**Visit note: radio-controlled tracked carrier, bare chassis**

The customer builds fire-fighting, farm and yard-transport robots in small batches. Their own team bolts the equipment on top, and they want to stop building the base themselves. They need a battery-electric tracked robot chassis that steers by its tracks and is driven from a two-stick hand radio. Volume is 60 a year.

What they need:
- Payload 120 kg. Their equipment plates have six M8 holes, in two rows 176 mm apart at 130 mm pitch. Equipment needs battery voltage at 15 A, 24 V at 1 A and a CAN link.
- Battery 51.2 V nominal, to suit their chargers; 3 kW of drive power in all.
- At least 1.2 m/s. Climb 30° bare and 20° laden, and turn on the spot.
- Ground pressure no more than 20 kPa laden, for wet fields. A 100 mm stone must pass under the middle 400 mm.
- No more than 1,800 long, 1,000 wide and 650 mm high without equipment, for gates and vans.
- Bare mass 250 kg. The van's tail lift takes 500 kg with equipment on.
- Two hours of mixed work per charge. The battery must be changed with the equipment in place.
- Outdoors all year in mud and rain, hosed down afterwards (IPX5).
- Radio control to 150 m in open ground. It must stop if the signal is lost, and have a stop control on the machine.
- It must hold itself on a slope without power, yet be towable when dead.

Price level is middle: they compare offers, but a robot stuck in a field costs them more than a dearer part.

Our shop saws, turns, mills, cuts and folds sheet, welds, prints plastics and assembles electrics. Regular suppliers do castings, forgings, mouldings, extrusions, rubber, gears, heat treatment, plating, coating and circuit boards. Catalogue parts are welcome.

# The design

**What the slope and the turn ask**

The brief wants 250 kg bare. My sum is hull with battery, drives and tracks 224, sprockets with shafts 20, idlers 9, arms with wheels and dampers 30 and door 3: about 287 kg before rounding. I size with that, so laden it is 407 kg, or 3,990 N.

A catalogue rubber track, 150 wide with 42 pitches of 72, suits an 11-tooth sprocket of 11 × 72 / 2π = 126 mm pitch radius. With a rolling resistance of 0.1, 20° laden takes 3,990 × (sin 20° + 0.1 cos 20°) = 1,740 N, or 110 N m a side. 30° bare takes 104 N m. Turning laden on the spot at a friction of 0.8, with 784 mm of track on the ground and 694 between tracks, takes about 1,100 N a side, 139 N m.

Two 1.5 kW servo motors make the 3 kW. Each gives 4.8 N m at 3,000 rpm. Through 30:1 at 90 per cent that is 129 N m rated and twice that at peak, under the gearbox's 300. The speed is 100 rpm × 11 × 72 mm = 1.32 m/s. A 20:1 box would give only 86 N m, and a 40:1 box only 0.99 m/s.

**Motors in the bow, battery in the tail**

A motor with brake and encoder is 250 long, and half the tub inside is 237, so in-line drives can't sit across the hull. Right-angle hypoid gearboxes let the motors lie lengthwise.

The equipment covers the top, so the battery must leave through an end. With the drives at the tail it would have to pass between the gearboxes, which leave 208 mm; the battery is 270 wide. So the sprockets go in front and the battery slides out through a rear door. The doorway's sill stands about 8 mm above the cradle and keeps the battery in, a welded hoop holds its front end down, and one strap does the rest.

**Running gear**

Five road wheels a side at 196 pitch put 784 × 150 mm on the ground per track: 3,990 N / 0.235 m² = 17 kPa. Wheels fixed to the frame would be cheaper, but a 30 mm stone would then lift that whole side of the hull by up to 30 mm. I give each wheel a trailing arm and a coil-over damper, with 30 mm of lift in the middle and 25 at the ends.

Wheel and damper stand 84 mm apart sideways, which twists the arm. With half the laden robot on one wheel, that is 2.0 kN × 84 mm = 168 N m. The arm is 15 mm S355, laser-cut; I estimate that it yields near 7.9 kN of upright load. Its welded boss swings on two flanged bronze bushes over a 25 mm pin, where 168 N m makes 110 MPa. If that wheel also slides sideways at a friction of 0.8, 1.6 kN × 166 mm adds 266 N m, and 1.6 kN × 98 mm of trail adds 157 N m at right angles. Together that is 460 N m, about 300 MPa in the pin, still under the yield of drawn C45. The M16 thread behind it is weaker: keeping its 36 mm collar shut takes about 460 / 5.5 = 84 kN of clamp, and it yields near 157 × 430 = 67 kN. A thicker thread or wider collar, and the arm under this side load, have to be worked out.

The end springs are 28 N/mm against 11 in the middle, because they also hold the track's tension and the hull against pitching.

With a front sprocket, forward drive slackens the run that leaves it, so the tension must exceed the peak pull of 258 / 0.126 = 2.05 kN. A 193 N/mm die spring compressed by 21 mm pushes the idler with 4.05 kN. The lower run leaves the idler at 38°, so the track holds 4.05 / (1 + cos 38°) = 2.27 kN. An M16 screw sets the spring; its nose stops the idler after 4.5 mm of recoil.

The track loads each sprocket with about 4.4 kN at rest. Two 6206 bearings, 58 apart, sit in a steel housing, with the sprocket 101 from the inner one; the outer one takes 4.4 × 101 / 58 = 7.7 kN. At 19.5 kN dynamic rating that is about 2,700 hours at full speed. Peak torque in reverse raises it to about 11 kN, level with the static rating; shocks come on top, so it needs a stronger bearing.

Road wheels and top rollers come to 720 a year. I turn them from cast nylon rod, which needs no mould. The rod is conditioned to outdoor moisture first, and the web between the bearing seats has room to swell.

**A hull that is hosed, and opened**

The hull is folded and welded S235: tub floor and walls 2.5 mm, faceted shell 2 mm. At 60 a year laser and press brake need no dies of their own, and every panel is flats and straight bends. The tub's floor, walls and rear jamb are welded to one flat ledge. The shell comes down on it over a single foam gasket, squeezed from 6 to 4 mm on steel spacers by fourteen screws. Umbrella valves drain the floor's bays, and a membrane vent lets the hull breathe.

The equipment bolts to M8 nuts under a 3 mm hatch cover. Its load goes through spacers into an 8 mm frame round the opening, then through the shell to the ledge. Four screws hold the bare cover; the other twenty go in with a payload. Two capped sockets for the equipment sit in a drained well under a window in the cover, so the cover lifts off with no cable on it.

Each 6 mm S355 track frame is bolted on by ten M10 screws into posts welded inside the tub. The rear posts are 60 wide and joined by a box tube, which carries the idler's pull across the hull.

**Power, stopping and cables**

The 50 Ah pack feeds a 150 A fuse, the stop switch, a contactor and a 60 A fuse for each driver. The stop switch breaks this rail, and its auxiliary contact drops the brakes. On loss of radio the board's program is to command zero speed, then brakes. Each spring-applied brake holds 8 × 30 = 240 N m at the sprocket, and 20° laden needs 86. A pull handle under the tail hood opens both for towing.

Going down 20° laden at full speed, gravity puts in up to 1,366 N × 1.32 m/s = 1.8 kW. If the battery is full, two brake resistors take 60² / 3.3 = 1.09 kW each.

No cable crosses a moving joint. Leads from the tail run over the battery on a bridge to one electronics tray. One radio aerial sits under the hood, the other under the nose cover, which is painted laminate because steel would screen it.

**Order of work**

The tub is welded and coated, then the frames and pins go on while it is open. Gearboxes drop onto saddles, bearing housings enter from outside and line them up, and the motors follow. Then come resistors, battery, cable bridge, door and shell. The loaded tray lowers through the hatch. Arms, idlers, sprockets, tracks and side plates follow, then the equipment's socket well and the covers. To change a track, the idler is let off by 30 mm.

**Against the brief**

- Payload 120 kg on the given holes: met standing, with about 590 N × 77 mm / 390 mm³ = 116 MPa in the cover, under S235's 235; to be tested on rough ground, where the 3 mm cover bends most. Its CAN link: met. Its 24 V at 1 A: met, by a 2 A fuse. Its 15 A, by a 20 A fuse: not shown. A fuse carries only about three quarters of its rating for long, so one rated at just the load would fail in steady use. The 20 A fuse leaves 15 A and nothing over, so steady use is to be tested, and a 25 A fuse checked against socket and lead.
- 51.2 V, 3 kW: met.
- Speed: met, 1.32 m/s. Slopes and turning: met; the laden turn uses peak torque for a short time.
- Ground pressure: met by estimate, 17 kPa with the equipment's weight over its holes. By the parts' weights and places, the drives in the bow put the bare robot's own centre about 65 mm ahead of the middle of the ground contact. Payload holes over that middle would leave 287 × 65 / 407 = 46 mm of offset, and about 23 kPa at the front of the tracks. So the holes centre 287 × 65 / 120 = 155 mm behind it, which brings the laden centre over it. An offset of 23 mm would make 17 × (1 + 6 × 23 / 784) = 20 kPa; weighing the bare robot end by end is to confirm that it stays below that.
- Stone: met at ride height, where the door hinges are lowest at 138 mm, and with the end wheels fully up, at about 112. Not shown in the worst pose, where rigid stops and a new tread would leave about 3 mm: with the rear wheels fully up and the front ones hanging, the hinges come down to about 103; the other way round, the foot of the bow comes down to about 107. For this the front and rear dampers have bump stops 5 mm longer than the middle ones, which costs about 5 mm of lift there; with equal stops the hinges would come down to about 97. How far the stops' rubber gives under load is to be tested; tread wear alone can take the 3 mm, so the hinges must sit higher, and the tread needs a wear limit, as the bow has only 7 mm to spare. Beside the tracks the frame's ears hang to 95 and the damper eyes to 82.
- Size: met, about 1,613 × 900 × 581 mm over knob, studs and screw heads.
- Bare mass: missed by about 37 kg on the estimate. The tail lift's 500 kg is met at 407. I ask the buyer whether 287 kg will do, as a lighter hull means new strength sums.
- Two hours: missed if the equipment draws 15 A throughout, which I ask the buyer; otherwise to be tested. The pack holds 2.56 kWh, and level running laden takes about 0.7 kW. Equipment that draws 15 A throughout adds 0.77 kW, and the pack then lasts only 2.56 / 1.47 = 1.7 hours; such work needs 2 × 1.47 = 2.94 kWh on the level alone, so well over 3 kWh with slopes and turns, and such a pack takes more room and adds to the mass.
- Battery change under the equipment: met, as the doorway is 430 × 180 mm and the battery with its sockets 311 × 155.
- IPX5: to be tested.
- Radio range: to be tested. The hood's cheeks shade part of the rear quarters, and deck and hood shade a transmitter close behind.
- Holding and towing: met by design. Stopping: met only once it is gentler, as the first weak spot says; the stop on radio loss, which needs the board's program, and the stopping distance are to be tested.
- Price: not costed.

Weak spots, all still open:
- With a tall load, a hard stop downhill can pitch the robot onto its sprockets, and a hard start uphill onto its idlers. The torque of brakes and motors in a stop, and of the motors in a start uphill, must come down until the tallest load stays upright on 20°, but the brakes must keep well over the 89 N m a side that holds the bare robot on 30°, and the motors more than the 110 that the laden climb takes, or the turn's 139 if one limit serves both. Torque and load height have to be worked out and tested, and the stop gets longer.
- The fuses are under the hatch, so equipment that covers it comes off to change one. That can strand the robot in a field, so they must move within reach of the rear door.
- The idler's slide has 0.6 mm of play, and all errors at their worst could use it up; each slide is tried before the frame is coated, and tight windows must be eased and all masked from paint.
- With the taut track the ride is stiff, near 6 Hz by estimate; the buyer must say whether the equipment bears it.

The model that follows has neither the gentler stop and start, nor the other changes named above, nor a larger pack. The first, the other changes and sums named above, and the buyer's answers hold up its release; the pack's size waits for the equipment's draw and the two-hour test.

design.py (build123d, millimetres) builds the pieces and their assembly, and ends with product, the parts list, where each made piece names the folder of its shop programs. Its other words: bodies: what moves as one, the first standing still; joins: how the copies of a body hold; joints: a tree, each at 0 in the pose drawn; stops: copies that meet at the end of a range; loops: pins that close a linkage; couples: gears, screws, belts and cables; rolls: how it runs on the floor; springs: their two ends; cables: drawn only; order: each copy with the way it comes from, and how far; show: about six seconds of the product at work; along: threaded on before the wire is fixed; carries: the load of its use; yearly: how many are made in a year; spec: the ratings, loads, sizes and flows of such a product; drives: what moves each axis; tools: tool points with their payload. Part 1 of 4:

FILE: design.py
"""Tracked robot chassis: a skid-steered electric carrier on two sprung rubber tracks. X forward, Y left, Z up."""

import math

from build123d import *


# Sheet work
THIN, SHEET, TUB_T = 2, 3, 2.5
BEND_R = 3
SEAM, FIT_UP = 0.6, 0.1  # gaps at the seams that are welded and ground flush: within a blank, and between two
CLEAR = {3: 3.4, 4: 4.5, 5: 5.5, 6: 6.6, 8: 9, 10: 11, 12: 12.2, 16: 16.2}  # holes for screws, and for the shanks of pins
PITCH = {3: 0.5, 4: 0.7, 5: 0.8, 6: 1, 8: 1.25, 10: 1.5, 12: 1.75, 14: 1.5, 16: 2, 22: 1.5}
CLINCH = {3: (4.2, 6.3, 1.5), 4: (5.4, 7.9, 2), 5: (6.4, 8.7, 2), 6: (8.7, 11, 4)}  # hole, body, height
WASHERS = {6: (6.4, 18, 1.6), 10: (10.5, 20, 2), 12: (13, 24, 2.5)}  # bore, outside, thickness
SUNK_HEAD = {4: 8.96, 8: 17.92}  # ISO 10642

# Shell
SKIRT_Z, KNEE_Z, DECK_Z = 412, 444, 563
DECK_HALF, SIDE_HALF = 242, 414
TAIL_X, DECK_REAR, SIDE_REAR = -677, -593, -456
NOSE_X, DECK_FRONT, SIDE_FRONT = 896, 486, 388
RISE, FLARE = DECK_Z - KNEE_Z, SIDE_HALF - DECK_HALF
HOOD_X, HOOD_HALF, HOOD_LOW, HOOD_TOP = -715, 197, 480, 553
RIM_T, RIM_W, GASKET_T, COVER_HOLE = 8, 24, 6, 6
COVER_SPACER = (5.3, 8, 4)  # bore, outside, length: the screws draw the covers down on these
GASKET_SUNK = (GASKET_T - COVER_SPACER[2]) / 2  # a gasket between thin sheets is drawn at its free thickness, in the middle of its gap
HATCH_X, HATCH_L, HATCH_W, HATCH_R = -58, 930, 354, 30
HATCH_PITCH, HATCH_END_PITCH = 102.5, 92
LIP_H, LIP_PLAY = 30, 3  # under the hatch cover, inside its frame
HATCH_TAB = (14, 60)  # at the frame's front: turned round, the cover's lip lands on it
LIP_X, LIP_Y = (HATCH_L - HATCH_TAB[0]) / 2 - RIM_W - LIP_PLAY, HATCH_W / 2 - RIM_W - LIP_PLAY
WINDOW_X, WINDOW = 80, (86, 66)
WELL, COLLAR_L, WELL_SEAL = (100, 80), 40, 7  # the well under the window hangs from the hatch frame, so the cover lifts off free; its gasket's land
CAP_W, CAP_LIP, CAP_FOOT, CAP_SCREW = 120, 18, 180, (22, 168)  # the well's floor: width, depth of its lips, reach of its feet, place of their screws
POWER_SOCKET, DATA_SOCKET, WELL_DRAIN = (-26, 0), (16, -18), (32, 18)  # in the well's floor, for the payload
SOCKET_IN, SOCKET_OUT = 18, 16  # a capped panel socket, behind and before its panel
DRAIN, DRAIN_X, HOSE_D, FITTING = (18, 3, 14), 340, 10, (14, 9, 20)  # tapped stubs (diameter, wall, length); push-in fittings (thread, its length, height)
PAYLOAD_X, PAYLOAD_PITCH, PAYLOAD_HALF = -303, 130, 88  # so far back that the payload balances the drives in the bow
NOSE_OUTLINE = [(37, 195), (175, 240), (378, 182)]  # down the slope, half width
NOSE_SCREWS = [(49, 36), (49, 108), (49, 180), (155, 221), (255, 204.5), (366, 168), (366, 101), (366, 34)]
NOSE_COVER_T, NOSE_TAB = 4, 50  # the painted laminate cover is the window of the aerial on this tab
PANEL_UP, STOP_Y, KEY_Y, STOP_SCREW_PITCH = 48, -128, 145, 48  # the controls under the hood
STOP_HOLE, KEY_HOLE, METER_CUTOUT = 25, 22.3, (58.5, 28.5)
AERIAL, AERIAL_STUD, TAIL_AERIAL = (40, 10), 11, (-102, 98)  # two pucks: under the nose cover, and under the hood's roof (y, up)
NOSE_AERIAL = NOSE_OUTLINE[0][0] + RIM_W + NOSE_TAB / 2
CHARGE_AT, RELEASE_AT, VENT_AT = (-62, 72), (-20, 88), (100, 108)  # charging socket, brake release and breather, high under the hood (y, up)
FRAME_BEAD, HOOD_BEAD = (6, 58), (4, 30)  # stitch welds: leg, length
BEAD_PITCH, END_BEAD_Y, ROOF_BEAD_Y, CHEEK_BEAD_UP = 118, 55, (55, 160), (62, 112)

# Tub
TUB_HALF, FLOOR_Z, SPONSON_Z = 240, 145, 415
TUB_IN = TUB_HALF - TUB_T
FLOOR_REAR, BOW_FOOT, BOW_X, BOW_Z = -607, 612, 893, 390
SHELL_SPACER = (6.4, 12, COVER_SPACER[2])  # the shell is screwed down on these, which squeezes its gasket by a third
LEDGE_Z, LEDGE_OUT, LEDGE_SCREW_Y, LEDGE_SEAL = SPONSON_Z - SHELL_SPACER[2], 268, 257, (2, 27)  # one flat ledge all round the tub carries the shell; the gasket's edges on it
WALL_TOP, WALL_REAR = LEDGE_Z - TUB_T, TAIL_X + 2 * THIN
LEDGE_SCREW_X = (-590, -480, -269, 9, 226, 410, 790)  # where a driver passes between the pins from below
SPONSON_T, SPONSON_IN, SPONSON_LIP, SILL_W = 1.5, 232, 20, 32  # the shell's floors and the sills between them
SILL_SPACERS = [(x + way * sum(LEDGE_SEAL) / 2, k * 190) for x, way in ((WALL_REAR, 1), (BOW_X, -1)) for k in (-1, 0, 1)]  # the payload comes down on these, by the nose and tail skirts
SCUPPER_X, SCUPPER_HOLE, SCUPPER_PCD = (-570, -234, -18, 178, 290, 530), 5, 15  # a flush drain in each bay of the floor, with an umbrella valve under it
POST, POST_TOP = 20, 345
REAR_POST_X, REAR_POST = -322, 60  # the wide pair carries the idlers' pull across the hull, and the rear pivots
CROSS, REAR_CROSS = (40, 30, 2), (REAR_POST, 30, 3)  # cross members: width, height, wall
FLOOR_TOP = FLOOR_Z + TUB_T
CROSS_TOP = FLOOR_TOP + CROSS[1]
POST_Y = TUB_IN - POST / 2
POST_BOLTS, REAR_POST_BOLTS, POST_HOLE = [(0, 225), (0, 305)], [(x, z) for x in (-18, 18) for z in (212, 288)], 20
PIVOT_BLOCK = (40, POST, 36)  # welded to floor, wall and a cross member; a pivot pin is screwed into it
DOOR_KNEE, DOOR_TOP, DOOR_LEAN, DOOR_FLANGE, DOOR_PLAY = 390, 407, 15, 26, 1
DOOR_SCREW = (-658, 381)
JAMB_BACK, DOORWAY, DOORWAY_UP = THIN + COVER_SPACER[2], (430, 180), 135  # behind the door's face
SEAL_W, SEAL_LAND = 10, 5  # the door's gasket, and the room between it and the doorway
DOOR_RIB, DOOR_RIB_L, DOOR_RIB_UP = (25, 10, 1.5), 416, (72, 202)  # two tubes inside the door: flat over the sill, on edge under the brow
HINGE_Y, HINGE_W, HINGE_R, HINGE_LEAF, HINGE_SCREW, HINGE_SCREW_PITCH = 190, 50, 3.5, 2, 18, 28
BADGE, BADGE_UP, BADGE_SCREW_PITCH = (104, 36), 213, 88

# Track, 150 x 72 x 42 with iron cores
TRACK_Y, TRACK_W, TRACK_PITCH, TRACK_LINKS = 347, 150, 72, 42
TRACK_EDGE, TRACK_T, TREAD_H, HORN_H, DRIVE_HOLE = 11, 18, 16, 16, (40, 24)
GROOVE_HALF = 27  # wheels straddle the guide horns
SPROCKET, TEETH, ROOT_R, TOOTH_H, SPROCKET_T = (557, 251), 11, 111.5, 16, 20
CORD = TEETH * TRACK_PITCH / math.tau - ROOT_R  # depth of the steel cords under the running face
IDLER, IDLER_R = (-543, 250), 100
WHEEL_R, WHEEL_W, WHEEL_PITCH, WHEEL_REAR, WHEELS = 60, 100, 196, -410, 5
WHEEL_X = [WHEEL_REAR + WHEEL_PITCH * k for k in range(WHEELS)]
WHEEL_Z = TREAD_H + TRACK_T + WHEEL_R
ROLLER_X = 37

# Side plate
PLATE_Y, PLATE_T, PLATE_FEET = 429, 2.5, [(-370, 68, 5), (375, 150, 80)]  # x, z, radius of the two lower corners
PLATE_TAIL, PLATE_TAIL_R, PLATE_NOSE_R, HUB_HOLE = (-567, 248), 76, 83, 63
CHEVRON_TIP, CHEVRON_PITCH, CHEVRON_H, CHEVRON_W = (-246, 179), (139, 2.5), 66, 22
LEVEL_SLOT, LEVEL_SLOT_AT, LEVEL_SLOT_PITCH = (170, 9), (-493, 236), 23
SLANT_SLOT, SLANT_SLOT_AT, SLANT_SLOT_PITCH, SLANT_RISE = (130, 11), (345, 96), 40, 83
HIGH_STUDS, LOW_STUD_Z, STUD_OUT = [(-392, 215), (-96, 256), (309, 260)], 90, 21
HUNG = (1, 3)  # the low studs hang outboard of the track from these pivots, so that nothing crosses its lower run
HANGER_T, HANGER_R = 6, 14
HANGER_Y = PLATE_Y - HANGER_T

# Track frame and suspension
FRAME_T = 6
FRAME_Y = TUB_HALF + FRAME_T
FRAME_OUTLINE = [(-485, 95), (-485, 322), (628, 322), (628, 200), (548, 95), (500, 95), (485, 138), (-415, 138), (-435, 95)]
FRAME_ARCHES, ARCH_TOP = [(-227, 100), (-18, 136), (194, 104), (359, 106)], 228  # x, width; open below, between the pivots
FRAME_WINDOWS = [(228, 276, 110, 52), (-198, 276, 40, 52), (388, 276, 40, 52), (-400, 172, 70, 32), (-436, 250, 50, 56), (-24, 262, 76, 34)]  # x, z, width, height
TOW_EYES, TOW_EYE = [(-460, 120), (522, 120)], 22  # for a shackle, under the tub
ARM_RUN, ARM_RISE, ARM_T, ARM_Y, ARM_R, ARM_EYE_R = WHEEL_PITCH / 2, 72, 15, 280, 24, 29  # wheel and damper twist the arm: it yields at 7.9 kN, four times the laden robot on one wheel a side
BOSS_Y, BOSS_L, BOSS_D, BOSS_SEAT, NIPPLE_Y = 260, 52, 42, 38, ARM_Y + ARM_T / 2  # the nipple points forward from the rim of the arm's eye
PIVOT_D, PIVOT_FILLET, PIVOT_FLOAT, PIVOT_TAP = 25, 1, 0.4, 22
BUSH_D, BUSH_L, BUSH_FLANGE, BUSH_FLANGE_D, BUSH_GRIP = 30, 16, 2.5, 35, 0.05
DAMPER_Y, DAMPER_L, DAMPER_LEAN, EYE_D, EYE_W = 263, 212, 8, 12, 16
DAMPER_SAG, DAMPER_BUMP, END_BUMP = 14, 32, 27  # of its stroke: what the empty robot uses as it stands, and what is left in the middle and at the ends, where longer bump stops keep the hull off a stone
SPRING_SEATS, SPRING_D, SPRING_WIRE, END_SPRING_WIRE = (20, DAMPER_L - 34), 31, 4, 5.5
# Wire, working coils, N/mm, N as the robot stands, and the stroke that is left. The end springs also hold the track's tension, and the hull against pitching.
DAMPERS = {"Rear damper": (END_SPRING_WIRE, 20, 28, 1090, END_BUMP), "Damper": (SPRING_WIRE, 12, 11, 230, DAMPER_BUMP), "Front damper": (END_SPRING_WIRE, 20, 28, 1490, END_BUMP)}
ANCHOR_RUN, ANCHOR_RISE = -DAMPER_L * math.sin(math.radians(DAMPER_LEAN)), DAMPER_L * math.cos(math.radians(DAMPER_LEAN))
PIVOT_Z, ANCHOR_Z = WHEEL_Z + ARM_RISE, WHEEL_Z + ANCHOR_RISE
PIVOT_X = [x + ARM_RUN for x in WHEEL_X]
CROSS_X = [x + way * (PIVOT_BLOCK[0] + CROSS[0]) / 2 for x, way in zip(PIVOT_X[1:], (-1, 1, -1, -1))]  # each beside a pivot block
POST_X = [CROSS_X[k] for k in (0, 1, 3)]
WHEEL_BEARING, DRIVE_BEARING = (20, 47, 14), (30, 62, 16)  # 6204, 6206
AXLE_D, AXLE_PLAY, SPACER_D, SPACER_T = 20, 0.02, 28, 4
STACK_Y = ARM_Y + ARM_T + SPACER_T  # inner face of a wheel's first bearing
STACK_L = 2 * (TRACK_Y - STACK_Y)
CLIP_GROOVE, CLIP_T, CLIP_OFF = 10, 1.2, 0.3
NYLON_GRIP = 0.2  # a seat's interference; the rod is conditioned to outdoor moisture before it is turned
WHEEL_FLOAT, DISC_FLOAT = 0.6, 0.15  # room behind each bearing for the web between them to swell

# Tensioner
GUIDE, GUIDE_WALL, GUIDE_X, GUIDE_T = 45, 3, (-475, -385), 8  # the slide runs in a milled plate at each end of the guide tube
SLIDE, SLIDE_PLAY, SLIDE_TAIL, WINDOW_RELIEF = 32, 0.6, 24, (6, 14.5)  # the play leaves room for unmachined bar and welded plates; reliefs in the windows' corners: diameter, place
OUTRIGGER = (80, 40, 3)
TAKE_UP, LET_OFF, RECOIL = 18, 30, 4.5  # the spring takes up slack; the idler is let off to change the track; it gives this much to a stone
RECOIL_SPRING, RECOIL_FREE, RECOIL_FITTED = (16.5, 31.5), 102, 81  # ISO 10243, 32 x 102: 4.05 kN as fitted, 2.27 kN in the track, over the drive's peak pull of 2.05
COLLAR, NOSE_D, END_T = (30, 8), 15.5, 10
SLIDE_END, KEEPER_X, KEEPER_HEAD, KEEPER_SLOT = GUIDE_X[1] + TAKE_UP + 2, -435, 10, 12  # the keeper's head runs in a slot of the guide tube, clear of its flanks
SLIDE_L = SLIDE_END - IDLER[0]  # from the idler's axis to the slide's end
BACK_OFF = LET_OFF + RECOIL_FREE - RECOIL_FITTED
THRUST_X = SLIDE_END + RECOIL_FITTED + COLLAR[1] + BACK_OFF + 4
GUIDE_L, SPRING_TUBE_L = GUIDE_X[1] - GUIDE_X[0] - 2 * GUIDE_T, THRUST_X - GUIDE_X[1]
KEEPER_RUN = [KEEPER_X + way * (travel - (KEEPER_SLOT - KEEPER_HEAD) / 2) - GUIDE_X[0] - GUIDE_T for way, travel in ((-1, TAKE_UP), (1, LET_OFF))]  # centres of the slot's ends, along the tube
DISC_IN, DISC_OUT = SLIDE / 2 + SPACER_T, 59
DISC_STACK = DISC_IN + 2 * WHEEL_BEARING[2] + SPACER_T

# Drive
RATIO, MOTOR_NM, MOTOR_RPM, EFFICIENCY = 30, 4.8, 3000, 0.9
GEARBOX_Y, GEARBOX, GEARBOX_W, ADAPTER = 158, 144, 108, 102
MOTOR, MOTOR_L, MOTOR_PILOT, MOTOR_PCD, MOTOR_SHAFT, MOTOR_FLANGE = 110, 180, 95, 130, 19, 12
BRAKE_D, BRAKE_L, ENCODER_D, ENCODER_L = 90, 45, 60, 25
PILOT_D, PILOT_Y, HOUSING_D, HOUSING_FLANGE, HOUSING_FLANGE_T, HOUSING_PCD, HOUSING_END = 80, 232, 76, 124, 12, 102, 324
BEARING_Y, SEAL, CIRCLIP_GROOVE, CIRCLIP_T = (238, 296), (45, 55, 7), 65, 2
SHAFT_Y, SHAFT_NOSE, SHAFT_STEP, SHAFT_COLLAR = (110, 391), 28, 230, 36
KEY_W, KEY_H, KEY_DEPTH, KEY_L, KEY_AT = 8, 7, 4, (90, 70), (160, 352)  # DIN 6885 A, in the gearbox and in the hub
HUB_Y, HUB_FLANGE, HUB_FLANGE_T, HUB_PILOT, HUB_PCD, END_WASHER = (312, 392), 100, 12, 55, 78, (42, 5)
HEAD_HOLE = 14  # in the housing's flange, over the two screws that hold the gearbox by itself
SADDLE_H = SPROCKET[1] - GEARBOX / 2 - FLOOR_TOP - 0.3  # the gearbox rests on it until its screws are in

# Electrics
BATTERY, BATTERY_X = (440, 270, 155), -391  # it slides in over the door's sill, which then keeps it
BATTERY_PLUG, PLUG_X, PLUG_UP = (55, 25, 53), -550, 20  # each half of an SB175 pair, on the battery's left side
CHARGE_PLUG = (37, 16, 40)  # each half of an SB50 pair, on its right side
CRADLE_HALF, CRADLE_LIP, CRADLE_WINDOWS = 165, 33, [(-475, 210), (-240, 80)]  # windows: x, length
STRAP_X, HOOP_X, HOOP_PLAY, STRAP_W, STRAP_SCREW_Y = -470, -205, 1.5, 30, 150  # the strap is reached through the door, the hoop is welded
PAD, PAD_FITTED, PAD_Y = (25, 60, 6), 4, 90  # two foam pads under the strap, two on the front lip
BRIDGE_HALF, BRIDGE_H, BUNDLES = 208, 100, {"Power": (-128, 2, 9), "Control": (30, 8, 3), "Battery": (148, 2, 9)}  # bundle: y, cables, diameter
CRADLE_Z, SPAN_HALF = CROSS_TOP + THIN, TUB_IN - 1
BEARER, TRAY_SCREW_Y = (20, 12), 129
TRAY_X, TRAY_HALF, TRAY_LIP = (-284, 195), 148, 22  # it lifts out through the hatch, and leaves the motors open to it
TRAY_Z = POST_TOP + BEARER[1] + SHEET
DRIVER_AT, FUSE_AT, BUS_AT, CONTACTOR_AT, BRANCH_FUSE_AT = (95, 62), (-120, -75), (-120, 75), (-52, 0), (-52, 80)
BOARD_AT, CONVERTER_AT, RECEIVER_AT, CONTROL_FUSE_AT, PAYLOAD_FUSE_AT = (-222, 0), (-222, 102), (-222, -84), (-212, -118), (-52, -116)
RESISTOR, RESISTOR_FOOT, RESISTOR_DOWN = (70, 335, 45), 370, (120, 230)  # across the bow, so far down from its knuckle, and far from the battery
RESISTOR_FEET = [(x, y) for x in (-22, 22) for y in (-177, 177)]
DRIVER_FEET = [(x, y) for x in (-88, 88) for y in (-40, 40)]
FUSE_FEET = BUS_FEET = [(0, -55), (0, 55)]
CONTACTOR_FEET = RECEIVER_FEET = SMALL_FUSE_FEET = [(-34, 0), (34, 0)]
CONVERTER_FEET = [(-48, 0), (48, 0)]
BOARD, BOARD_T, BOARD_LIFT = (80, 120), 1.6, 9
BOARD_HOLES = [(x * (BOARD[0] / 2 - 5), y * (BOARD[1] / 2 - 5)) for x in (-1, 1) for y in (-1, 1)]
BOARD_PLUGS = {"supply": (-33, 22), "receiver": (-33, 2), "contactor": (-33, -20), "stop": (33, -22), "right brake": (-14, -53), "left brake": (-14, 53), "right driver": (14, -53), "left driver": (14, 53),
               "right thermostat": (33, -38), "left thermostat": (33, 38), "charger": (-33, 42), "payload": (33, 4)}
RADIO_X, RADIO_TILT = 166, 4

SIDES = (-1, 1)  # right, left
DECK = Plane((HATCH_X, 0, DECK_Z), x_dir=(1, 0, 0), z_dir=(0, 0, 1))
TAIL = Plane((TAIL_X, 0, KNEE_Z), x_dir=(0, -1, 0), z_dir=(-RISE, 0, DECK_REAR - TAIL_X))
NOSE = Plane((DECK_FRONT, 0, DECK_Z), x_dir=(NOSE_X - DECK_FRONT, 0, -RISE), z_dir=(RISE, 0, NOSE_X - DECK_FRONT))
BOW = Plane((BOW_X, 0, BOW_Z), x_dir=(BOW_FOOT - BOW_X, 0, FLOOR_Z - BOW_Z), z_dir=(BOW_Z - FLOOR_Z, 0, BOW_FOOT - BOW_X))
LEAN = math.radians(DOOR_LEAN)
HINGE_Z = FLOOR_Z - HINGE_R
HINGE_X = TAIL_X + (DOOR_KNEE - HINGE_Z) * math.tan(LEAN) - HINGE_R / math.cos(LEAN)
DOOR = Plane((HINGE_X, 0, HINGE_Z), x_dir=(0, -1, 0), z_dir=(-math.cos(LEAN), 0, -math.sin(LEAN))).offset(-HINGE_R)
JAMB = DOOR.offset(-JAMB_BACK)
DOOR_REACH = (TAIL_X - HINGE_X, DOOR_TOP - HINGE_Z)
DOOR_SWING = math.degrees(math.pi + math.asin(HINGE_Z / math.hypot(*DOOR_REACH)) - math.atan2(*DOOR_REACH[::-1]))  # until its top edge lies on the ground
COVER_Z = RIM_T + COVER_SPACER[2]
CAP_Z = RIM_T - COLLAR_L - THIN  # the underside of the well's floor, from the deck
CAP_SCREWS = [(i * CAP_SCREW[0], s * CAP_SCREW[1]) for i in (-1, 1) for s in SIDES]
FRAME_SINKS = [(WINDOW_X - HATCH_X + x, y) for x, y in CAP_SCREWS]
PAYLOAD_HOLES = [(PAYLOAD_X - HATCH_X + k * PAYLOAD_PITCH, s * PAYLOAD_HALF) for k in range(3) for s in SIDES]
# Four screws hold the bare hatch; the other twenty holes have their spacers, and take their screws when a payload is bolted on.
HATCH_SCREWS = [(0, s * (HATCH_W - RIM_W) / 2) for s in SIDES] + [(s * (HATCH_L - RIM_W) / 2, 0) for s in SIDES]
HATCH_HOLES = [(k * HATCH_PITCH, s * (HATCH_W - RIM_W) / 2) for k in range(-4, 5) for s in SIDES] + [(s * (HATCH_L - RIM_W) / 2, k * HATCH_END_PITCH) for k in (-1, 0, 1) for s in SIDES]
NOSE_HOLES = [(x, s * y) for x, y in NOSE_SCREWS for s in SIDES]
HINGE_HOLES = [s * HINGE_Y + k * HINGE_SCREW_PITCH / 2 for s in SIDES for k in (-1, 1)]
BADGE_HOLES = [(s * BADGE_SCREW_PITCH / 2, 0) for s in SIDES]
DRIVERS, BRANCH_FUSES = ([(x, s * y) for s in SIDES] for x, y in (DRIVER_AT, BRANCH_FUSE_AT))
TRAY_UNITS = [*[(p, DRIVER_FEET) for p in DRIVERS], *[(p, SMALL_FUSE_FEET) for p in (*BRANCH_FUSES, CONTROL_FUSE_AT, PAYLOAD_FUSE_AT)], (FUSE_AT, FUSE_FEET), (BUS_AT, BUS_FEET), (CONTACTOR_AT, CONTACTOR_FEET), (CONVERTER_AT, CONVERTER_FEET), (RECEIVER_AT, RECEIVER_FEET)]
TRAY_FEET = [(x + dx, y + dy) for (x, y), feet in TRAY_UNITS for dx, dy in feet]
RESISTOR_STUDS = [(down + x, y) for down in RESISTOR_DOWN for x, y in RESISTOR_FEET]
BEARER_X = POST_X[:2]
BEARER_HOLES = [(0, s * TRAY_SCREW_Y) for s in SIDES]
TRAY_SCREWS = [(x, y) for x in BEARER_X for _, y in BEARER_HOLES]
STRAP_SCREWS = [(STRAP_X, s * STRAP_SCREW_Y) for s in SIDES]
FRAME_BOLTS = [(REAR_POST_X + x, z) for x, z in REAR_POST_BOLTS] + [(x, z) for x in POST_X for _, z in POST_BOLTS]
ANCHORS = [(x + ANCHOR_RUN, ANCHOR_Z) for x in WHEEL_X]
PIVOTS = [(x, PIVOT_Z) for x in PIVOT_X]
LOW_STUDS = [(PIVOT_X[k], LOW_STUD_Z) for k in HUNG]
STUDS = HIGH_STUDS + LOW_STUDS
LOW = (Align.CENTER, Align.CENTER, Align.MIN)


def on_circle(pcd, count, start=0):
    return [(pcd / 2 * math.cos(a), pcd / 2 * math.sin(a)) for a in (math.radians(start + 360 * k / count) for k in range(count))]


def tangent(a, b):
    """The outward direction of the straight run from wheel a to wheel b (x, z, radius), going round anticlockwise."""
    return math.atan2(b[1] - a[1], b[0] - a[0]) - math.acos((a[2] - b[2]) / math.dist(a[:2], b[:2]))


def corner_angle(a, b, opposite):
    return math.degrees(math.acos((a * a + b * b - opposite * opposite) / (2 * a * b)))


LOOP = [(*SPROCKET, ROOT_R), (*IDLER, IDLER_R), (WHEEL_X[0], WHEEL_Z, WHEEL_R), (WHEEL_X[-1], WHEEL_Z, WHEEL_R)]
TOP_RUN = tangent(*LOOP[:2])
ROLLER = (ROLLER_X, SPROCKET[1] + (ROOT_R - WHEEL_R - (ROLLER_X - SPROCKET[0]) * math.cos(TOP_RUN)) / math.sin(TOP_RUN))
ARM_L, ANCHOR_L = math.hypot(ARM_RUN, ARM_RISE), math.hypot(ARM_RUN - ANCHOR_RUN, ANCHOR_RISE - ARM_RISE)
ARM_DROOP, ARM_SWING, END_SWING = (corner_angle(ARM_L, ANCHOR_L, DAMPER_L) - corner_angle(ARM_L, ANCHOR_L, length) for length in (DAMPER_L + DAMPER_SAG, DAMPER_L - DAMPER_BUMP, DAMPER_L - END_BUMP))
SWINGS = [END_SWING, *[ARM_SWING] * (WHEELS - 2), END_SWING]  # of each arm, from the rear
GEARBOX_HOLES = on_circle(HOUSING_PCD, 8)
OWN_HOLES = GEARBOX_HOLES[2::4]  # top and bottom
SHARED_HOLES = [p for p in GEARBOX_HOLES if p not in OWN_HOLES]
HOUSING_BOLTS, GEARBOX_BOLTS = ([(SPROCKET[0] + x, SPROCKET[1] + z) for x, z in holes] for holes in (SHARED_HOLES, OWN_HOLES))


def behind_door(depth, z):
    """The x of a face that leans with the door, so far behind it."""
    return TAIL_X + (DOOR_KNEE - z) * math.tan(LEAN) + depth / math.cos(LEAN)


def stepped(start, steps, lead=0.5):
    """The (radius, z) outline of a run of diameters and lengths, with a lead-in on each outer corner. A third number sets that step's lead-in."""
    points, z = [], start
    for k, (d, length, *own) in enumerate(steps):
        before, after = steps[k - 1][0] if k else 0, steps[k + 1][0] if k + 1 < len(steps) else 0
        c = own[0] if own else lead
        points += [(d / 2 - c, z), (d / 2, z + c)] if c and before < d - 2.5 * c else [(d / 2, z)]
        z += length
        points += [(d / 2, z - c), (d / 2 - c, z)] if c and after < d - 2.5 * c else [(d / 2, z)]
    return points


def bored(start, steps, lead=0.5):
    """The (radius, z) outline of a through bore, with a lead-in at both mouths."""
    points = stepped(start, steps, 0)
    (r0, z0), (r1, z1) = points[0], points[-1]
    return [(r0 + lead, z0), (r0, z0 + lead), *points[1:-1], (r1, z1 - lead), (r1 + lead, z1)]


def half_section(outside, inside=None):
    """The sketch that is revolved about Z for a round piece."""
    inside = inside or [(0, outside[0][1]), (0, outside[-1][1])]
    return Plane.XZ * Face(Wire.make_polygon([*outside, *inside[::-1]]))


def strip(points, t):
    """The section of a sheet that is bent along a line of points; the sheet lies left of the line."""
    p = [Vector(*q) for q in points]
    n = [Vector(0, 0, 1).cross(b - a).normalized() for a, b in zip(p, p[1:])]
    q = [c + (a + b) * t / (1 + a.dot(b)) for c, a, b in zip(p, n[:1] + n, n + n[-1:])]
    face = Face(Wire.make_polygon(p + q[::-1]))
    for k in range(1, len(p) - 1):
        inner, outer = (q[k], p[k]) if n[k - 1].cross(n[k]).Z > 0 else (p[k], q[k])
        for at, r in ((inner, BEND_R), (outer, BEND_R + t)):
            face = face.fillet_2d(r, [face.vertices().sort_by_distance(at)[0]])
    return face


def folded(planes, panels, bends, t=THIN):
    """The flats and bends of a faceted sheet. planes: a point and the outward normal of each facet's outside and of each trimming plane;
    panels: each facet's neighbours in turn; bends: the pairs of them that make this sheet. Other facets meet in a seam."""
    normal = {k: Vector(n).normalized() for k, (at, n) in planes.items()}
    level = {k: normal[k].dot(Vector(at)) - t * (k in panels) for k, (at, n) in planes.items()}
    solids, edges, mine = [], {}, [name for name in panels if any(name in pair for pair in bends)]
    for name in mine:
        back, round_it = {}, panels[name]
        for other in round_it:
            turn = math.radians(normal[name].get_angle(normal[other]))
            bent = (name, other) in bends or (other, name) in bends
            back[other] = level[other] - math.sin(turn) * (BEND_R * math.tan(turn / 2) if bent else (SEAM if other in mine else FIT_UP) / 2 * (other in panels))
        corners = []
        for a, b in zip(round_it[-1:] + round_it, round_it):
            u, v, w = normal[name], normal[a], normal[b]
            corners.append((v.cross(w) * level[name] + w.cross(u) * back[a] + u.cross(v) * back[b]) / u.dot(v.cross(w)))
        edges.update({(name, other): ends for other, *ends in zip(round_it, corners, corners[1:] + corners[:1])})
        solids.append(Solid.extrude(Face(Wire.make_polygon(corners)), normal[name] * t))
    for a, b in bends:
        along = normal[a].cross(normal[b]).normalized()
        spans = [sorted(along.dot(p) for p in edges[pair]) for pair in ((a, b), (b, a))]
        ends = [max(s[0] for s in spans), min(s[1] for s in spans)]
        ends = [e + way * t * (abs(spans[0][k] - spans[1][k]) > 1e-6) for k, (e, way) in enumerate(zip(ends, (1, -1)))]  # corner relief
        p, q = (edges[a, b][0] + along * (e - along.dot(edges[a, b][0])) for e in ends)
        root = Face(Wire.make_polygon([p, q, q + normal[a] * t, p + normal[a] * t]))
        solids.append(Solid.revolve(root, normal[a].get_angle(normal[b]), Axis(p - normal[a] * BEND_R, along)))
    return solids


# Shell and covers


def hatch_outline(inset=0):
    with BuildSketch() as outline:
        RectangleRounded(HATCH_L - 2 * inset, HATCH_W - 2 * inset, HATCH_R - inset)
    return outline.sketch


def nose_outline(inset=0):
    with BuildSketch() as outline:
        Polygon(*[(x, -y) for x, y in NOSE_OUTLINE], *NOSE_OUTLINE[::-1], align=None)
        if inset:
            offset(amount=-inset, kind=Kind.INTERSECTION)
        fillet(outline.vertices(), 6)
    return outline.sketch


def shell_facets(*bends):
    """A part of the faceted shell, by its bends."""
    planes = {"deck": (DECK.origin, DECK.z_dir), "tail": (TAIL.origin, TAIL.z_dir), "nose": (NOSE.origin, NOSE.z_dir), "hem": ((0, 0, SKIRT_Z), (0, 0, -1)),
              "tail skirt": ((TAIL_X, 0, 0), (-1, 0, 0)), "nose skirt": ((NOSE_X, 0, 0), (1, 0, 0))}
    panels = {"deck": ["tail", ("shoulder", 1), "nose", ("shoulder", -1)]}
    for end in ("tail", "nose"):
        panels[end] = ["deck", ("shoulder", 1), (end, 1), end + " skirt", (end, -1), ("shoulder", -1)]
        panels[end + " skirt"] = [end, (end, 1), "hem", (end, -1)]
    for s in SIDES:
        shoulder, skirt = ("shoulder", s), ("skirt", s)
        planes[shoulder] = ((0, s * DECK_HALF, DECK_Z), (0, s * RISE, FLARE))
        planes[skirt] = ((0, s * SIDE_HALF, 0), (0, s, 0))
        planes["tail", s] = ((TAIL_X, s * DECK_HALF, 0), (-FLARE, s * (SIDE_REAR - TAIL_X), 0))
        planes["nose", s] = ((NOSE_X, s * DECK_HALF, 0), (FLARE, s * (NOSE_X - SIDE_FRONT), 0))
        panels[shoulder] = ["deck", "tail", ("tail", s), skirt, ("nose", s), "nose"]
        panels[skirt] = [shoulder, ("tail", s), "hem", ("nose", s)]
        for end in ("tail", "nose"):
            panels[end, s] = [shoulder, end, end + " skirt", "hem", skirt]
    return folded(planes, panels, bends)


def make_left_shell():
    """Half of the deck, with its shoulder and skirt. The halves are butt-welded before and behind the hatch."""
    with BuildPart() as shell:
        add(shell_facets(("deck", ("shoulder", 1)), (("shoulder", 1), ("skirt", 1))))
        split(bisect_by=Plane.XZ, keep=Keep.BOTTOM)
        with BuildSketch(DECK):
            add(hatch_outline(RIM_W))
            with Locations(FRAME_SINKS):
                Circle(CLEAR[5] / 2)
        extrude(amount=-THIN, mode=Mode.SUBTRACT)
        chamfer(shell.edges().sort_by(Axis.X)[-1], SHEET)  # clears the nose's fold
    return shell.part


def make_right_shell():
    with BuildPart() as shell:
        add(mirror(make_left_shell(), Plane.XZ, mode=Mode.PRIVATE))
    return shell.part


def make_nose_panel():
    with BuildPart() as panel:
        add(shell_facets(("nose", "nose skirt"), *[("nose", ("nose", s)) for s in SIDES]))
        with BuildSketch(NOSE):
            add(nose_outline(RIM_W))
            with Locations((NOSE_AERIAL - NOSE_TAB / 2, 0)):
                RectangleRounded(2 * NOSE_TAB, NOSE_TAB, 10, mode=Mode.SUBTRACT)
            with Locations((NOSE_AERIAL, 0)):
                Circle(CLEAR[12] / 2)
        extrude(amount=-THIN, mode=Mode.SUBTRACT)
    return panel.part


def make_tail_panel():
    with BuildPart() as panel:
        add(shell_facets(("tail", "tail skirt"), *[("tail", ("tail", s)) for s in SIDES]))
        with BuildSketch(TAIL):
            with Locations((0, PANEL_UP)):
                Rectangle(*METER_CUTOUT)
            with Locations([(-y, up) for y, up in (TAIL_AERIAL, RELEASE_AT, VENT_AT)]):
                Circle(CLEAR[12] / 2)
            with Locations((-KEY_Y, PANEL_UP), (-CHARGE_AT[0], CHARGE_AT[1])):
                Circle(KEY_HOLE / 2)
            with Locations((-STOP_Y, PANEL_UP)):
                Circle(STOP_HOLE / 2)
                with GridLocations(STOP_SCREW_PITCH, 0, 2, 1):
                    Circle(CLEAR[5] / 2)
        extrude(amount=-THIN, mode=Mode.SUBTRACT)
    return panel.part


def make_hood():
    planes = {"roof": ((0, 0, HOOD_TOP), (0, 0, 1)), "mouth": ((HOOD_X, 0, 0), (-1, 0, 0)), "root": (TAIL.origin, -TAIL.z_dir), "hem": ((0, 0, HOOD_LOW), (0, 0, -1)),
              **{s: ((0, s * HOOD_HALF, 0), (0, s, 0)) for s in SIDES}}
    panels = {"roof": ["mouth", 1, "root", -1], **{s: ["roof", "mouth", "hem", "root"] for s in SIDES}}
    with BuildPart() as hood:
        add(folded(planes, panels, [("roof", s) for s in SIDES]))
        fillet(hood.edges().filter_by(Axis.Y).group_by(Axis.X)[0].group_by(Axis.Z)[0], 10)
    return hood.part


def make_left_sponson_floor():
    """Closes the shell over a track, and takes the screws from the tub. Its upturned lip keeps it flat on the gasket between them."""
    with BuildPart() as floor:
        extrude(Plane.YZ.offset(TAIL_X) * strip([(SPONSON_IN, SPONSON_LIP), (SPONSON_IN, 0), (SIDE_HALF, 0)], SPONSON_T), NOSE_X - TAIL_X, dir=(1, 0, 0))
        with BuildSketch():
            Polygon((TAIL_X, 0), (NOSE_X, 0), (NOSE_X, DECK_HALF), (SIDE_FRONT, SIDE_HALF), (SIDE_REAR, SIDE_HALF), (TAIL_X, DECK_HALF), align=None)
            offset(amount=-THIN, kind=Kind.INTERSECTION)
            with Locations([(x, LEDGE_SCREW_Y) for x in LEDGE_SCREW_X]):
                Circle(CLINCH[6][0] / 2, mode=Mode.SUBTRACT)
        extrude(amount=SPONSON_LIP, mode=Mode.INTERSECT)
    return floor.part


def make_right_sponson_floor():
    with BuildPart() as floor:
        add(mirror(make_left_sponson_floor(), Plane.XZ, mode=Mode.PRIVATE))
    return floor.part


def make_shell_sill():
    """Joins the sponson floors inside the nose skirt or the tail skirt. Its seams are ground flush, so the gasket meets one flat face all round."""
    with BuildPart() as sill:
        Box(SILL_W, 2 * (SPONSON_IN + 2 * FIT_UP), SHEET, align=LOW)
    return sill.part


def make_rim(outline, holes, hole_d, t):
    """A raised frame round an opening, or its gasket."""
    with BuildPart() as rim:
        with BuildSketch():
            add(outline())
            add(outline(RIM_W), mode=Mode.SUBTRACT)
            with Locations(holes):
                Circle(hole_d / 2, mode=Mode.SUBTRACT)
        extrude(amount=t)
    return rim.part


def make_hatch_frame():
    with BuildPart() as frame:
        add(make_rim(hatch_outline, HATCH_HOLES, 5, RIM_T))
        with Locations((HATCH_L / 2 - RIM_W, 0)):
            Box(*HATCH_TAB, RIM_T, align=(Align.MAX, Align.CENTER, Align.MIN))
        with Locations([(x, y, RIM_T) for x, y in FRAME_SINKS]):
            CounterSinkHole(CLEAR[4] / 2, SUNK_HEAD[4] / 2, counter_sink_angle=90)
    return frame.part


def make_hatch_gasket():
    return make_rim(hatch_outline, HATCH_HOLES, COVER_SPACER[1] + 0.4, GASKET_T)


def make_nose_frame():
    return make_rim(nose_outline, NOSE_HOLES, 5, RIM_T)


def make_nose_gasket():
    return make_rim(nose_outline, NOSE_HOLES, COVER_SPACER[1] + 0.4, GASKET_T)


def make_hatch_cover():
    with BuildPart() as cover:
        with BuildSketch():
            add(hatch_outline())
            with Locations(HATCH_HOLES):
                Circle(COVER_HOLE / 2, mode=Mode.SUBTRACT)
            with Locations(PAYLOAD_HOLES):
                Circle(CLEAR[8] / 2, mode=Mode.SUBTRACT)
            with Locations((WINDOW_X - HATCH_X, 0)):
                RectangleRounded(*WINDOW, 2, mode=Mode.SUBTRACT)
        extrude(amount=SHEET)
    return cover.part


def make_hatch_lip():
    """Half of the lip that centres the hatch cover, and keeps its corners down on the gasket between the four screws."""
    with BuildPart() as lip:
        extrude(strip([(-LIP_X, -LIP_Y), (LIP_X, -LIP_Y), (LIP_X, LIP_Y - THIN - FIT_UP)], THIN), LIP_H, dir=(0, 0, -1))
    return lip.part


def make_window_collar():
    return make_box_tube(*WELL, THIN, COLLAR_L)


def make_window_gasket():
    """Glued under the cover, which presses it on the collar."""
    with BuildPart() as gasket:
        with BuildSketch():
            RectangleRounded(WELL[0] + 2 * WELL_SEAL, WELL[1] + 2 * WELL_SEAL, WELL_SEAL)
            RectangleRounded(WINDOW[0] + 2, WINDOW[1] + 2, 2, mode=Mode.SUBTRACT)
        extrude(amount=GASKET_T)
    return gasket.part


def make_window_cap():
    """The well's floor, welded all round under the collar, with the payload's two sockets and the drain. Its feet are screwed up under the deck."""
    leg, foot, bend = HATCH_W / 2 - RIM_W + THIN, -CAP_Z - 2 * THIN, BEND_R + THIN
    with BuildPart() as cap:
        extrude(Plane.YZ * strip([(-CAP_FOOT, foot), (-leg, foot), (-leg, 0), (leg, 0), (leg, foot), (CAP_FOOT, foot)], THIN), CAP_W / 2 - bend - THIN, both=True)
        extrude(Plane.XZ * strip([(CAP_W / 2, -CAP_LIP), (CAP_W / 2, THIN), (-CAP_W / 2, THIN), (-CAP_W / 2, -CAP_LIP)], THIN), leg - bend - 3 * THIN, both=True)
        with BuildSketch():
            for d, places in ((KEY_HOLE, [POWER_SOCKET]), (CLEAR[12], [DATA_SOCKET]), (DRAIN[0] + FIT_UP, [WELL_DRAIN]), (CLINCH[4][0], CAP_SCREWS)):
                with Locations(places):
                    Circle(d / 2)
        extrude(amount=foot + THIN, mode=Mode.SUBTRACT)
    return cap.part


def make_drain_stub():
    """Welded in flush, and tapped for a hose fitting."""
    return make_ring(FITTING[0], DRAIN[0], DRAIN[2])


def make_hose_fitting():
    """Push-in fitting: its collet grips the hose, and lets it go when its ring is pressed."""
    d, length, high = FITTING
    with BuildPart() as fitting:
        add(make_from_hexagon(stepped(-length, [(d, length), hexagon(17, high - 8), (16, 5), (15, 3)]), 17))
        revolve(half_section(stepped(-length, [(8, length + 3), (HOSE_D, high - 3)], 0)), Axis.Z, mode=Mode.SUBTRACT)
    return fitting.part


def make_weld_bead(leg, length, angle=90):
    """A stitch weld along X, in the corner that opens from +Y toward +Z."""
    with BuildPart() as bead:
        with BuildSketch():
            SlotOverall(length, 2 * leg)
            split(bisect_by=Plane.XZ, keep=Keep.BOTTOM)
        revolve(axis=Axis.X, revolution_arc=angle)
    return bead.part


def make_corner_bead():
    """The weld round a corner of the hatch frame."""
    with BuildPart() as bead:
        with BuildSketch(Plane.XZ), Locations((HATCH_R, 0)):
            Circle(FRAME_BEAD[0])
            Rectangle(FRAME_BEAD[0], FRAME_BEAD[0], align=Align.MIN, mode=Mode.INTERSECT)
        revolve(axis=Axis.Z, revolution_arc=90)
    return bead.part


def make_payload_nut():
    with BuildPart() as nut:
        Cylinder(8, 16, align=LOW)
        Hole(8 / 2, 13)
    return nut.part


def make_nose_cover():
    with BuildPart() as cover:
        with BuildSketch():
            add(nose_outline())
            with Locations(NOSE_HOLES):
                Circle(COVER_HOLE / 2, mode=Mode.SUBTRACT)
        extrude(amount=NOSE_COVER_T)
    return cover.part


# Tub


def make_tub_floor():
    with BuildPart() as floor:
        extrude(Plane.XZ * strip([(FLOOR_REAR, FLOOR_Z), (BOW_FOOT, FLOOR_Z), (BOW_X, BOW_Z), (BOW_X, WALL_TOP)], TUB_T), TUB_IN, both=True)
        scuppers = [(x + dx, dy) for x in SCUPPER_X for dx, dy in [(0, 0), *on_circle(SCUPPER_PCD, 4)]]
        with BuildSketch(Plane.XY.offset(FLOOR_Z)):
            for d, places in ((CLEAR[5], [(HINGE_X + HINGE_SCREW, y) for y in HINGE_HOLES]), (SCUPPER_HOLE, scuppers), (DRAIN[0] + FIT_UP, [(DRAIN_X, 0)])):
                with Locations(places):
                    Circle(d / 2)
        extrude(amount=TUB_T, mode=Mode.SUBTRACT)
        with BuildSketch(BOW), Locations(RESISTOR_STUDS):
            Circle(4 / 2)
        extrude(amount=-TUB_T, mode=Mode.SUBTRACT)
    return floor.part


def make_drain_valve():
    """Silicone umbrella, pulled into the floor from below: water gets out past its rim, and spray can't get in."""
    stem, rim = SCUPPER_HOLE / 2, SCUPPER_PCD / 2 + SCUPPER_HOLE + 1.5
    return make_round([(4, -3), (rim, -0.8), (rim, 0), (rim - 2, 0), (stem, -1.4), (stem, TUB_T), (stem + 0.7, TUB_T), (stem + 0.7, TUB_T + 1), (1.5, TUB_T + 5)])


def make_tub_wall():
    with BuildPart() as wall:
        with BuildSketch():
            Polygon((WALL_REAR + (DOOR_KNEE - FLOOR_Z) * math.tan(LEAN), FLOOR_Z), (BOW_FOOT, FLOOR_Z), (BOW_X, BOW_Z), (BOW_X, WALL_TOP), (WALL_REAR, WALL_TOP), (WALL_REAR, DOOR_KNEE), align=None)
            for d, places in ((PILOT_D + 1, [SPROCKET]), (CLEAR[8], HOUSING_BOLTS + GEARBOX_BOLTS), (CLEAR[10], FRAME_BOLTS), (CLINCH[6][0], [DOOR_SCREW]),
                              (CLEAR[12] + 1, [*ANCHORS, ROLLER, *HIGH_STUDS]), (CLEAR[16] + 1, PIVOTS)):
                with Locations(places):
                    Circle(d / 2, mode=Mode.SUBTRACT)
        extrude(amount=TUB_T)
    return wall.part


def ledge_outline(inset):
    """The tub's top, with the shell's corners."""
    slant = (LEDGE_OUT - TUB_HALF) / FLARE
    half = [(BOW_X, TUB_HALF), (BOW_X - slant * (NOSE_X - SIDE_FRONT), LEDGE_OUT), (WALL_REAR + slant * (SIDE_REAR - TAIL_X), LEDGE_OUT), (WALL_REAR, TUB_HALF)]
    with BuildSketch() as outline:
        Polygon(*half, *[(x, -y) for x, y in half[::-1]], align=None)
        if inset:
            offset(amount=-inset, kind=Kind.INTERSECTION)
    return outline.sketch


def make_ledge_ring(insets, hole_d, t, more_holes=()):
    with BuildPart() as ring:
        with BuildSketch():
            add(ledge_outline(insets[0]))
            add(ledge_outline(insets[1]), mode=Mode.SUBTRACT)
            with Locations(*[(x, s * LEDGE_SCREW_Y) for s in SIDES for x in LEDGE_SCREW_X], *more_holes):
                Circle(hole_d / 2, mode=Mode.SUBTRACT)
        extrude(amount=t)
    return ring.part


def make_tub_ledge():
    """Seam-welded on the walls, the bow and the jamb. Its holes are wide, to set the shell on its M6 screws."""
    return make_ledge_ring((0, LEDGE_OUT - TUB_IN), 8, TUB_T)


def make_shell_gasket():
    return make_ledge_ring(LEDGE_SEAL, SHELL_SPACER[1] + 0.4, GASKET_T, SILL_SPACERS)


def make_box_tube(w, h, wall, length):
    with BuildPart() as tube:
        with BuildSketch():
            RectangleRounded(w, h, 2 * wall)
            RectangleRounded(w - 2 * wall, h - 2 * wall, wall, mode=Mode.SUBTRACT)
        extrude(amount=length)
    return tube.part


def make_cross_member():
    return make_box_tube(*CROSS, 2 * TUB_IN)


def make_rear_cross_member():
    return make_box_tube(*REAR_CROSS, 2 * (TUB_IN - POST))

# Holes of the posts and pivot blocks: thread, x, height over the piece's foot
POST_HOLES = [(10, x, z - CROSS_TOP) for x, z in POST_BOLTS]
BLOCK_HOLES = [(16, 0, PIVOT_Z - FLOOR_TOP)]
REAR_POST_HOLES = [(10, x, z - FLOOR_TOP) for x, z in REAR_POST_BOLTS] + [(16, PIVOT_X[0] - REAR_POST_X, PIVOT_Z - FLOOR_TOP)]


def make_upright(width, height, holes, top_screw=True):
    """Stiffens the wall, and takes the frame's bolts or a pivot pin, and a screw from above."""
    with BuildPart() as post:
        Box(width, POST, height, align=LOW)
        with BuildSketch(Plane.XZ):
            for d, x, z in holes:
                with Locations((x, z)):
                    Circle(d / 2)
        extrude(amount=POST, both=True, mode=Mode.SUBTRACT)
        if top_screw:
            with Locations((0, 0, height)):
                Hole(6 / 2, POST_HOLE)
    return post.part


def make_post():
    return make_upright(POST, POST_TOP - CROSS_TOP, POST_HOLES)


def make_rear_post():
    return make_upright(REAR_POST, POST_TOP - FLOOR_TOP, REAR_POST_HOLES)


def make_pivot_block():
    return make_upright(PIVOT_BLOCK[0], PIVOT_BLOCK[2], BLOCK_HOLES, top_screw=False)


def make_gearbox_saddle():
    return make_box_tube(*OUTRIGGER, SADDLE_H)


def make_door_jamb():
    """The tub's rear wall, welded to floor, walls and ledge: the sill, and the seat of the gasket."""
    brow = TAIL_X + JAMB_BACK
    knee = DOOR_KNEE + JAMB_BACK * math.tan(LEAN / 2)
    with BuildPart() as jamb:
        extrude(Plane.XZ * strip([(brow, WALL_TOP), (brow, knee), (behind_door(JAMB_BACK, FLOOR_TOP), FLOOR_TOP)], THIN), TUB_IN, both=True)
        with BuildSketch(JAMB), Locations((0, DOORWAY_UP)):
            RectangleRounded(*DOORWAY, 6)
        extrude(amount=-THIN, mode=Mode.SUBTRACT)
    return jamb.part


def make_door_gasket():
    """Closed-cell foam, glued on the jamb; the door squeezes it by a third."""
    with BuildPart() as gasket:
        with BuildSketch():
            for grow, mode in ((SEAL_LAND + SEAL_W, Mode.ADD), (SEAL_LAND, Mode.SUBTRACT)):
                RectangleRounded(DOORWAY[0] + 2 * grow, DOORWAY[1] + 2 * grow, 6 + grow, mode=mode)
        extrude(amount=GASKET_T)
    return gasket.part


def make_rear_door():
    half = TUB_HALF + DOOR_PLAY + THIN
    planes = {"lean": (DOOR.origin, DOOR.z_dir), "brow": ((TAIL_X, 0, 0), (-1, 0, 0)), "top": ((0, 0, DOOR_TOP), (0, 0, 1)),
              "foot": (DOOR.origin + DOOR.y_dir * (HINGE_R + 1), -DOOR.y_dir), "depth": (DOOR.offset(-DOOR_FLANGE).origin, -DOOR.z_dir),
              **{s: ((0, s * half, 0), (0, s, 0)) for s in SIDES}}
    panels = {"lean": ["brow", 1, "foot", -1], "brow": ["lean", 1, "top", -1], **{s: ["lean", "brow", "top", "depth", "foot"] for s in SIDES}}
    with BuildPart() as door:
        add(folded(planes, panels, [("lean", "brow"), *[("lean", s) for s in SIDES]]))
        with BuildSketch(Plane.XZ):
            with Locations(DOOR_SCREW):
                Circle(CLEAR[6] / 2)
        extrude(amount=half, both=True, mode=Mode.SUBTRACT)
        with BuildSketch(DOOR):
            with Locations([(y, HINGE_SCREW) for y in HINGE_HOLES]):
                Circle(CLINCH[5][0] / 2)
            with Locations((0, BADGE_UP)), Locations(BADGE_HOLES):
                Circle(CLINCH[3][0] / 2)
        extrude(amount=-THIN, mode=Mode.SUBTRACT)
    return door.part


def make_door_rib():
    return make_box_tube(*DOOR_RIB, DOOR_RIB_L)


def make_badge():
    with BuildPart() as badge:
        with BuildSketch():
            SlotOverall(*BADGE)
            with Locations(BADGE_HOLES):
                Circle(CLEAR[3] / 2, mode=Mode.SUBTRACT)
        extrude(amount=SHEET)
    return badge.part


def make_hinge_leaf(fixed):
    """Half of a butt hinge about Y. The fixed half has the pin."""
    third = HINGE_W / 3
    with BuildPart() as leaf:
        with Locations((HINGE_R * 1.5, 0, HINGE_R - HINGE_LEAF)):
            Box(HINGE_SCREW + HINGE_R, HINGE_W, HINGE_LEAF, align=(Align.MIN, Align.CENTER, Align.MIN))
        with Locations([(0, y) for y in ((-third, third) if fixed else (0,))]):
            width = third if fixed else third - 0.4
            Cylinder(HINGE_R, width, rotation=(90, 0, 0))
            with Locations((0, 0, HINGE_R - HINGE_LEAF)):
                Box(2 * HINGE_R, width, HINGE_LEAF, align=(Align.MIN, Align.CENTER, Align.MIN))
        Cylinder(2 if fixed else 2.05, HINGE_W, rotation=(90, 0, 0), mode=Mode.ADD if fixed else Mode.SUBTRACT)
        with Locations([(HINGE_SCREW, k * HINGE_SCREW_PITCH / 2) for k in (-1, 1)]):
            Hole(CLEAR[5] / 2)
    return leaf.part


def make_battery_cradle():
    rear, front = behind_door(JAMB_BACK + THIN, CROSS_TOP), BATTERY_X + BATTERY[0] / 2 + PAD_FITTED + THIN
    with BuildPart() as cradle:
        extrude(Plane.XZ * strip([(rear, 0), (front, 0), (front, CRADLE_LIP)], THIN), CRADLE_HALF, both=True)
        with BuildSketch():
            for x, length in CRADLE_WINDOWS:
                with Locations((x, 0)):
                    RectangleRounded(length, 2 * PAD_Y, 20)
        extrude(amount=THIN, mode=Mode.SUBTRACT)
        with Locations(STRAP_SCREWS):
            Hole(CLINCH[6][0] / 2)
    return cradle.part


def make_hat(room):
    """A band over the battery, so far above it."""
    half, top = BATTERY[1] / 2 + HOOP_PLAY, BATTERY[2] + room
    with BuildPart() as hat:
        extrude(Plane.YZ * strip([(-CRADLE_HALF + 3, 0), (-half, 0), (-half, top), (half, top), (half, 0), (CRADLE_HALF - 3, 0)], THIN), STRAP_W / 2, both=True)
    return hat.part


def make_battery_hoop():
    return make_hat(HOOP_PLAY)


def make_battery_strap():
    with BuildPart() as strap:
        add(make_hat(PAD_FITTED))
        with Locations([(0, s * STRAP_SCREW_Y) for s in SIDES]):
            Hole(CLEAR[6] / 2)
    return strap.part


def make_battery_pad():
    with BuildPart() as pad:
        Box(*PAD, align=LOW)
    return pad.part


def make_cable_bridge():
    """Carries the leads of the tail panel and of the battery over the battery."""
    with BuildPart() as bridge:
        extrude(Plane.YZ * strip([(-SPAN_HALF, 0), (-BRIDGE_HALF, 0), (-BRIDGE_HALF, BRIDGE_H), (BRIDGE_HALF, BRIDGE_H), (BRIDGE_HALF, 0), (SPAN_HALF, 0)], SHEET), REAR_POST / 2, both=True)
        with BuildSketch():
            with Locations([(0, s * POST_Y) for s in SIDES]):
                Circle(7 / 2)
            with Locations([(0, y + s * (count * d + SHEET) / 2) for y, count, d in BUNDLES.values() for s in SIDES]):
                Rectangle(8, SHEET)
        extrude(amount=BRIDGE_H + SHEET, mode=Mode.SUBTRACT)
    return bridge.part


def make_cable_tie(count, d):
    with BuildPart() as tie:
        with BuildSketch(Plane.YZ), Locations((0, (d - SHEET) / 2)):
            RectangleRounded(count * d + 2.4, d + SHEET + 2.4, 1.2)
            Rectangle(count * d, d + SHEET, mode=Mode.SUBTRACT)
        extrude(amount=2.4, both=True)
    return tie.part


def make_tray_bearer():
    with BuildPart() as bearer:
        Box(BEARER[0], 2 * SPAN_HALF, BEARER[1], align=LOW)
        with Locations([(0, s * POST_Y) for s in SIDES]):
            Hole(7 / 2)
        with Locations(BEARER_HOLES):
            Hole(6 / 2)
    return bearer.part


def make_electronics_tray():
    with BuildPart() as tray:
        extrude(Plane.YZ.offset(TRAY_X[0]) * strip([(-TRAY_HALF, TRAY_LIP), (-TRAY_HALF, 0), (TRAY_HALF, 0), (TRAY_HALF, TRAY_LIP)], SHEET), TRAY_X[1] - TRAY_X[0], dir=(1, 0, 0))
        with BuildSketch():
            for d, places in ((7, TRAY_SCREWS), (CLINCH[4][0], TRAY_FEET), (4.2, [(BOARD_AT[0] + x, BOARD_AT[1] + y) for x, y in BOARD_HOLES])):
                with Locations(places):
                    Circle(d / 2)
        extrude(amount=SHEET, mode=Mode.SUBTRACT)
    return tray.part


# Track frame, side plate and suspension. Flat pieces are drawn as seen from the right; round ones along Z, which points outboard.


def make_side_plate():
    with BuildPart() as plate:
        with BuildSketch():
            add(band([(*SPROCKET, PLATE_NOSE_R), (*PLATE_TAIL, PLATE_TAIL_R), *PLATE_FEET]))
            with Locations([Vector(CHEVRON_TIP) + Vector(CHEVRON_PITCH) * k for k in range(5)]):
                h, w = CHEVRON_H, CHEVRON_W
                Polygon((0, 0), (-h, h), (-h - w, h), (-w, 0), (-h - w, -h), (-h, -h), align=None, mode=Mode.SUBTRACT)
            with Locations(LEVEL_SLOT_AT), GridLocations(0, LEVEL_SLOT_PITCH, 1, 4):
                Rectangle(*LEVEL_SLOT, mode=Mode.SUBTRACT)
            with Locations([(SLANT_SLOT_AT[0], SLANT_SLOT_AT[1] + k * SLANT_SLOT_PITCH) for k in range(4)]):
                run, h = SLANT_SLOT[0], SLANT_SLOT[1] / 2
                Polygon((0, -h), (run, SLANT_RISE - h), (run, SLANT_RISE + h), (0, h), align=None, mode=Mode.SUBTRACT)
            with Locations(SPROCKET):
                Circle(HUB_HOLE / 2, mode=Mode.SUBTRACT)
            with Locations(STUDS):
                Circle((CLEAR[12] + 0.8) / 2, mode=Mode.SUBTRACT)
        extrude(amount=PLATE_T)
    return plate.part


def make_stud_hanger():
    """Drawn from its stud upward; the screw's head is sunk in its outboard face."""
    drop = PIVOT_Z - LOW_STUD_Z
    with BuildPart() as hanger:
        with BuildSketch():
            SlotCenterPoint((0, drop / 2), (0, drop), 2 * HANGER_R)
            Circle(CLEAR[12] / 2, mode=Mode.SUBTRACT)
        extrude(amount=HANGER_T)
        with Locations((0, drop, HANGER_T)):
            CounterSinkHole(CLEAR[8] / 2, SUNK_HEAD[8] / 2, counter_sink_angle=90)
    return hanger.part


def make_track_frame():
    foot = min(z for _, z in FRAME_OUTLINE)
    with BuildPart() as frame:
        with BuildSketch() as outline:
            Polygon(*FRAME_OUTLINE[::-1], align=None)
            for corner, radius in zip(FRAME_OUTLINE, (20, 55, 70, 40, 20, 20, 20, 20, 20)):
                fillet(outline.vertices().sort_by_distance(corner)[0], radius)
            for x, w in FRAME_ARCHES:
                with Locations((x, foot)):
                    RectangleRounded(w, 2 * (ARCH_TOP - foot), 30, mode=Mode.SUBTRACT)
            for x, z, w, h in FRAME_WINDOWS:
                with Locations((x, z)):
                    RectangleRounded(w, h, 15, mode=Mode.SUBTRACT)
            for d, places in ((PILOT_D + 0.2, [SPROCKET]), (CLEAR[8], HOUSING_BOLTS + GEARBOX_BOLTS), (CLEAR[10], FRAME_BOLTS), (CLEAR[12], [*ANCHORS, *HIGH_STUDS, ROLLER]), (CLEAR[16] + 0.8, PIVOTS), (TOW_EYE, TOW_EYES)):
                with Locations(places):
                    Circle(d / 2, mode=Mode.SUBTRACT)
            with Locations((REAR_POST_X, IDLER[1])):
                Circle(4, mode=Mode.SUBTRACT)  # vents the outrigger
        extrude(amount=FRAME_T)
    return frame.part
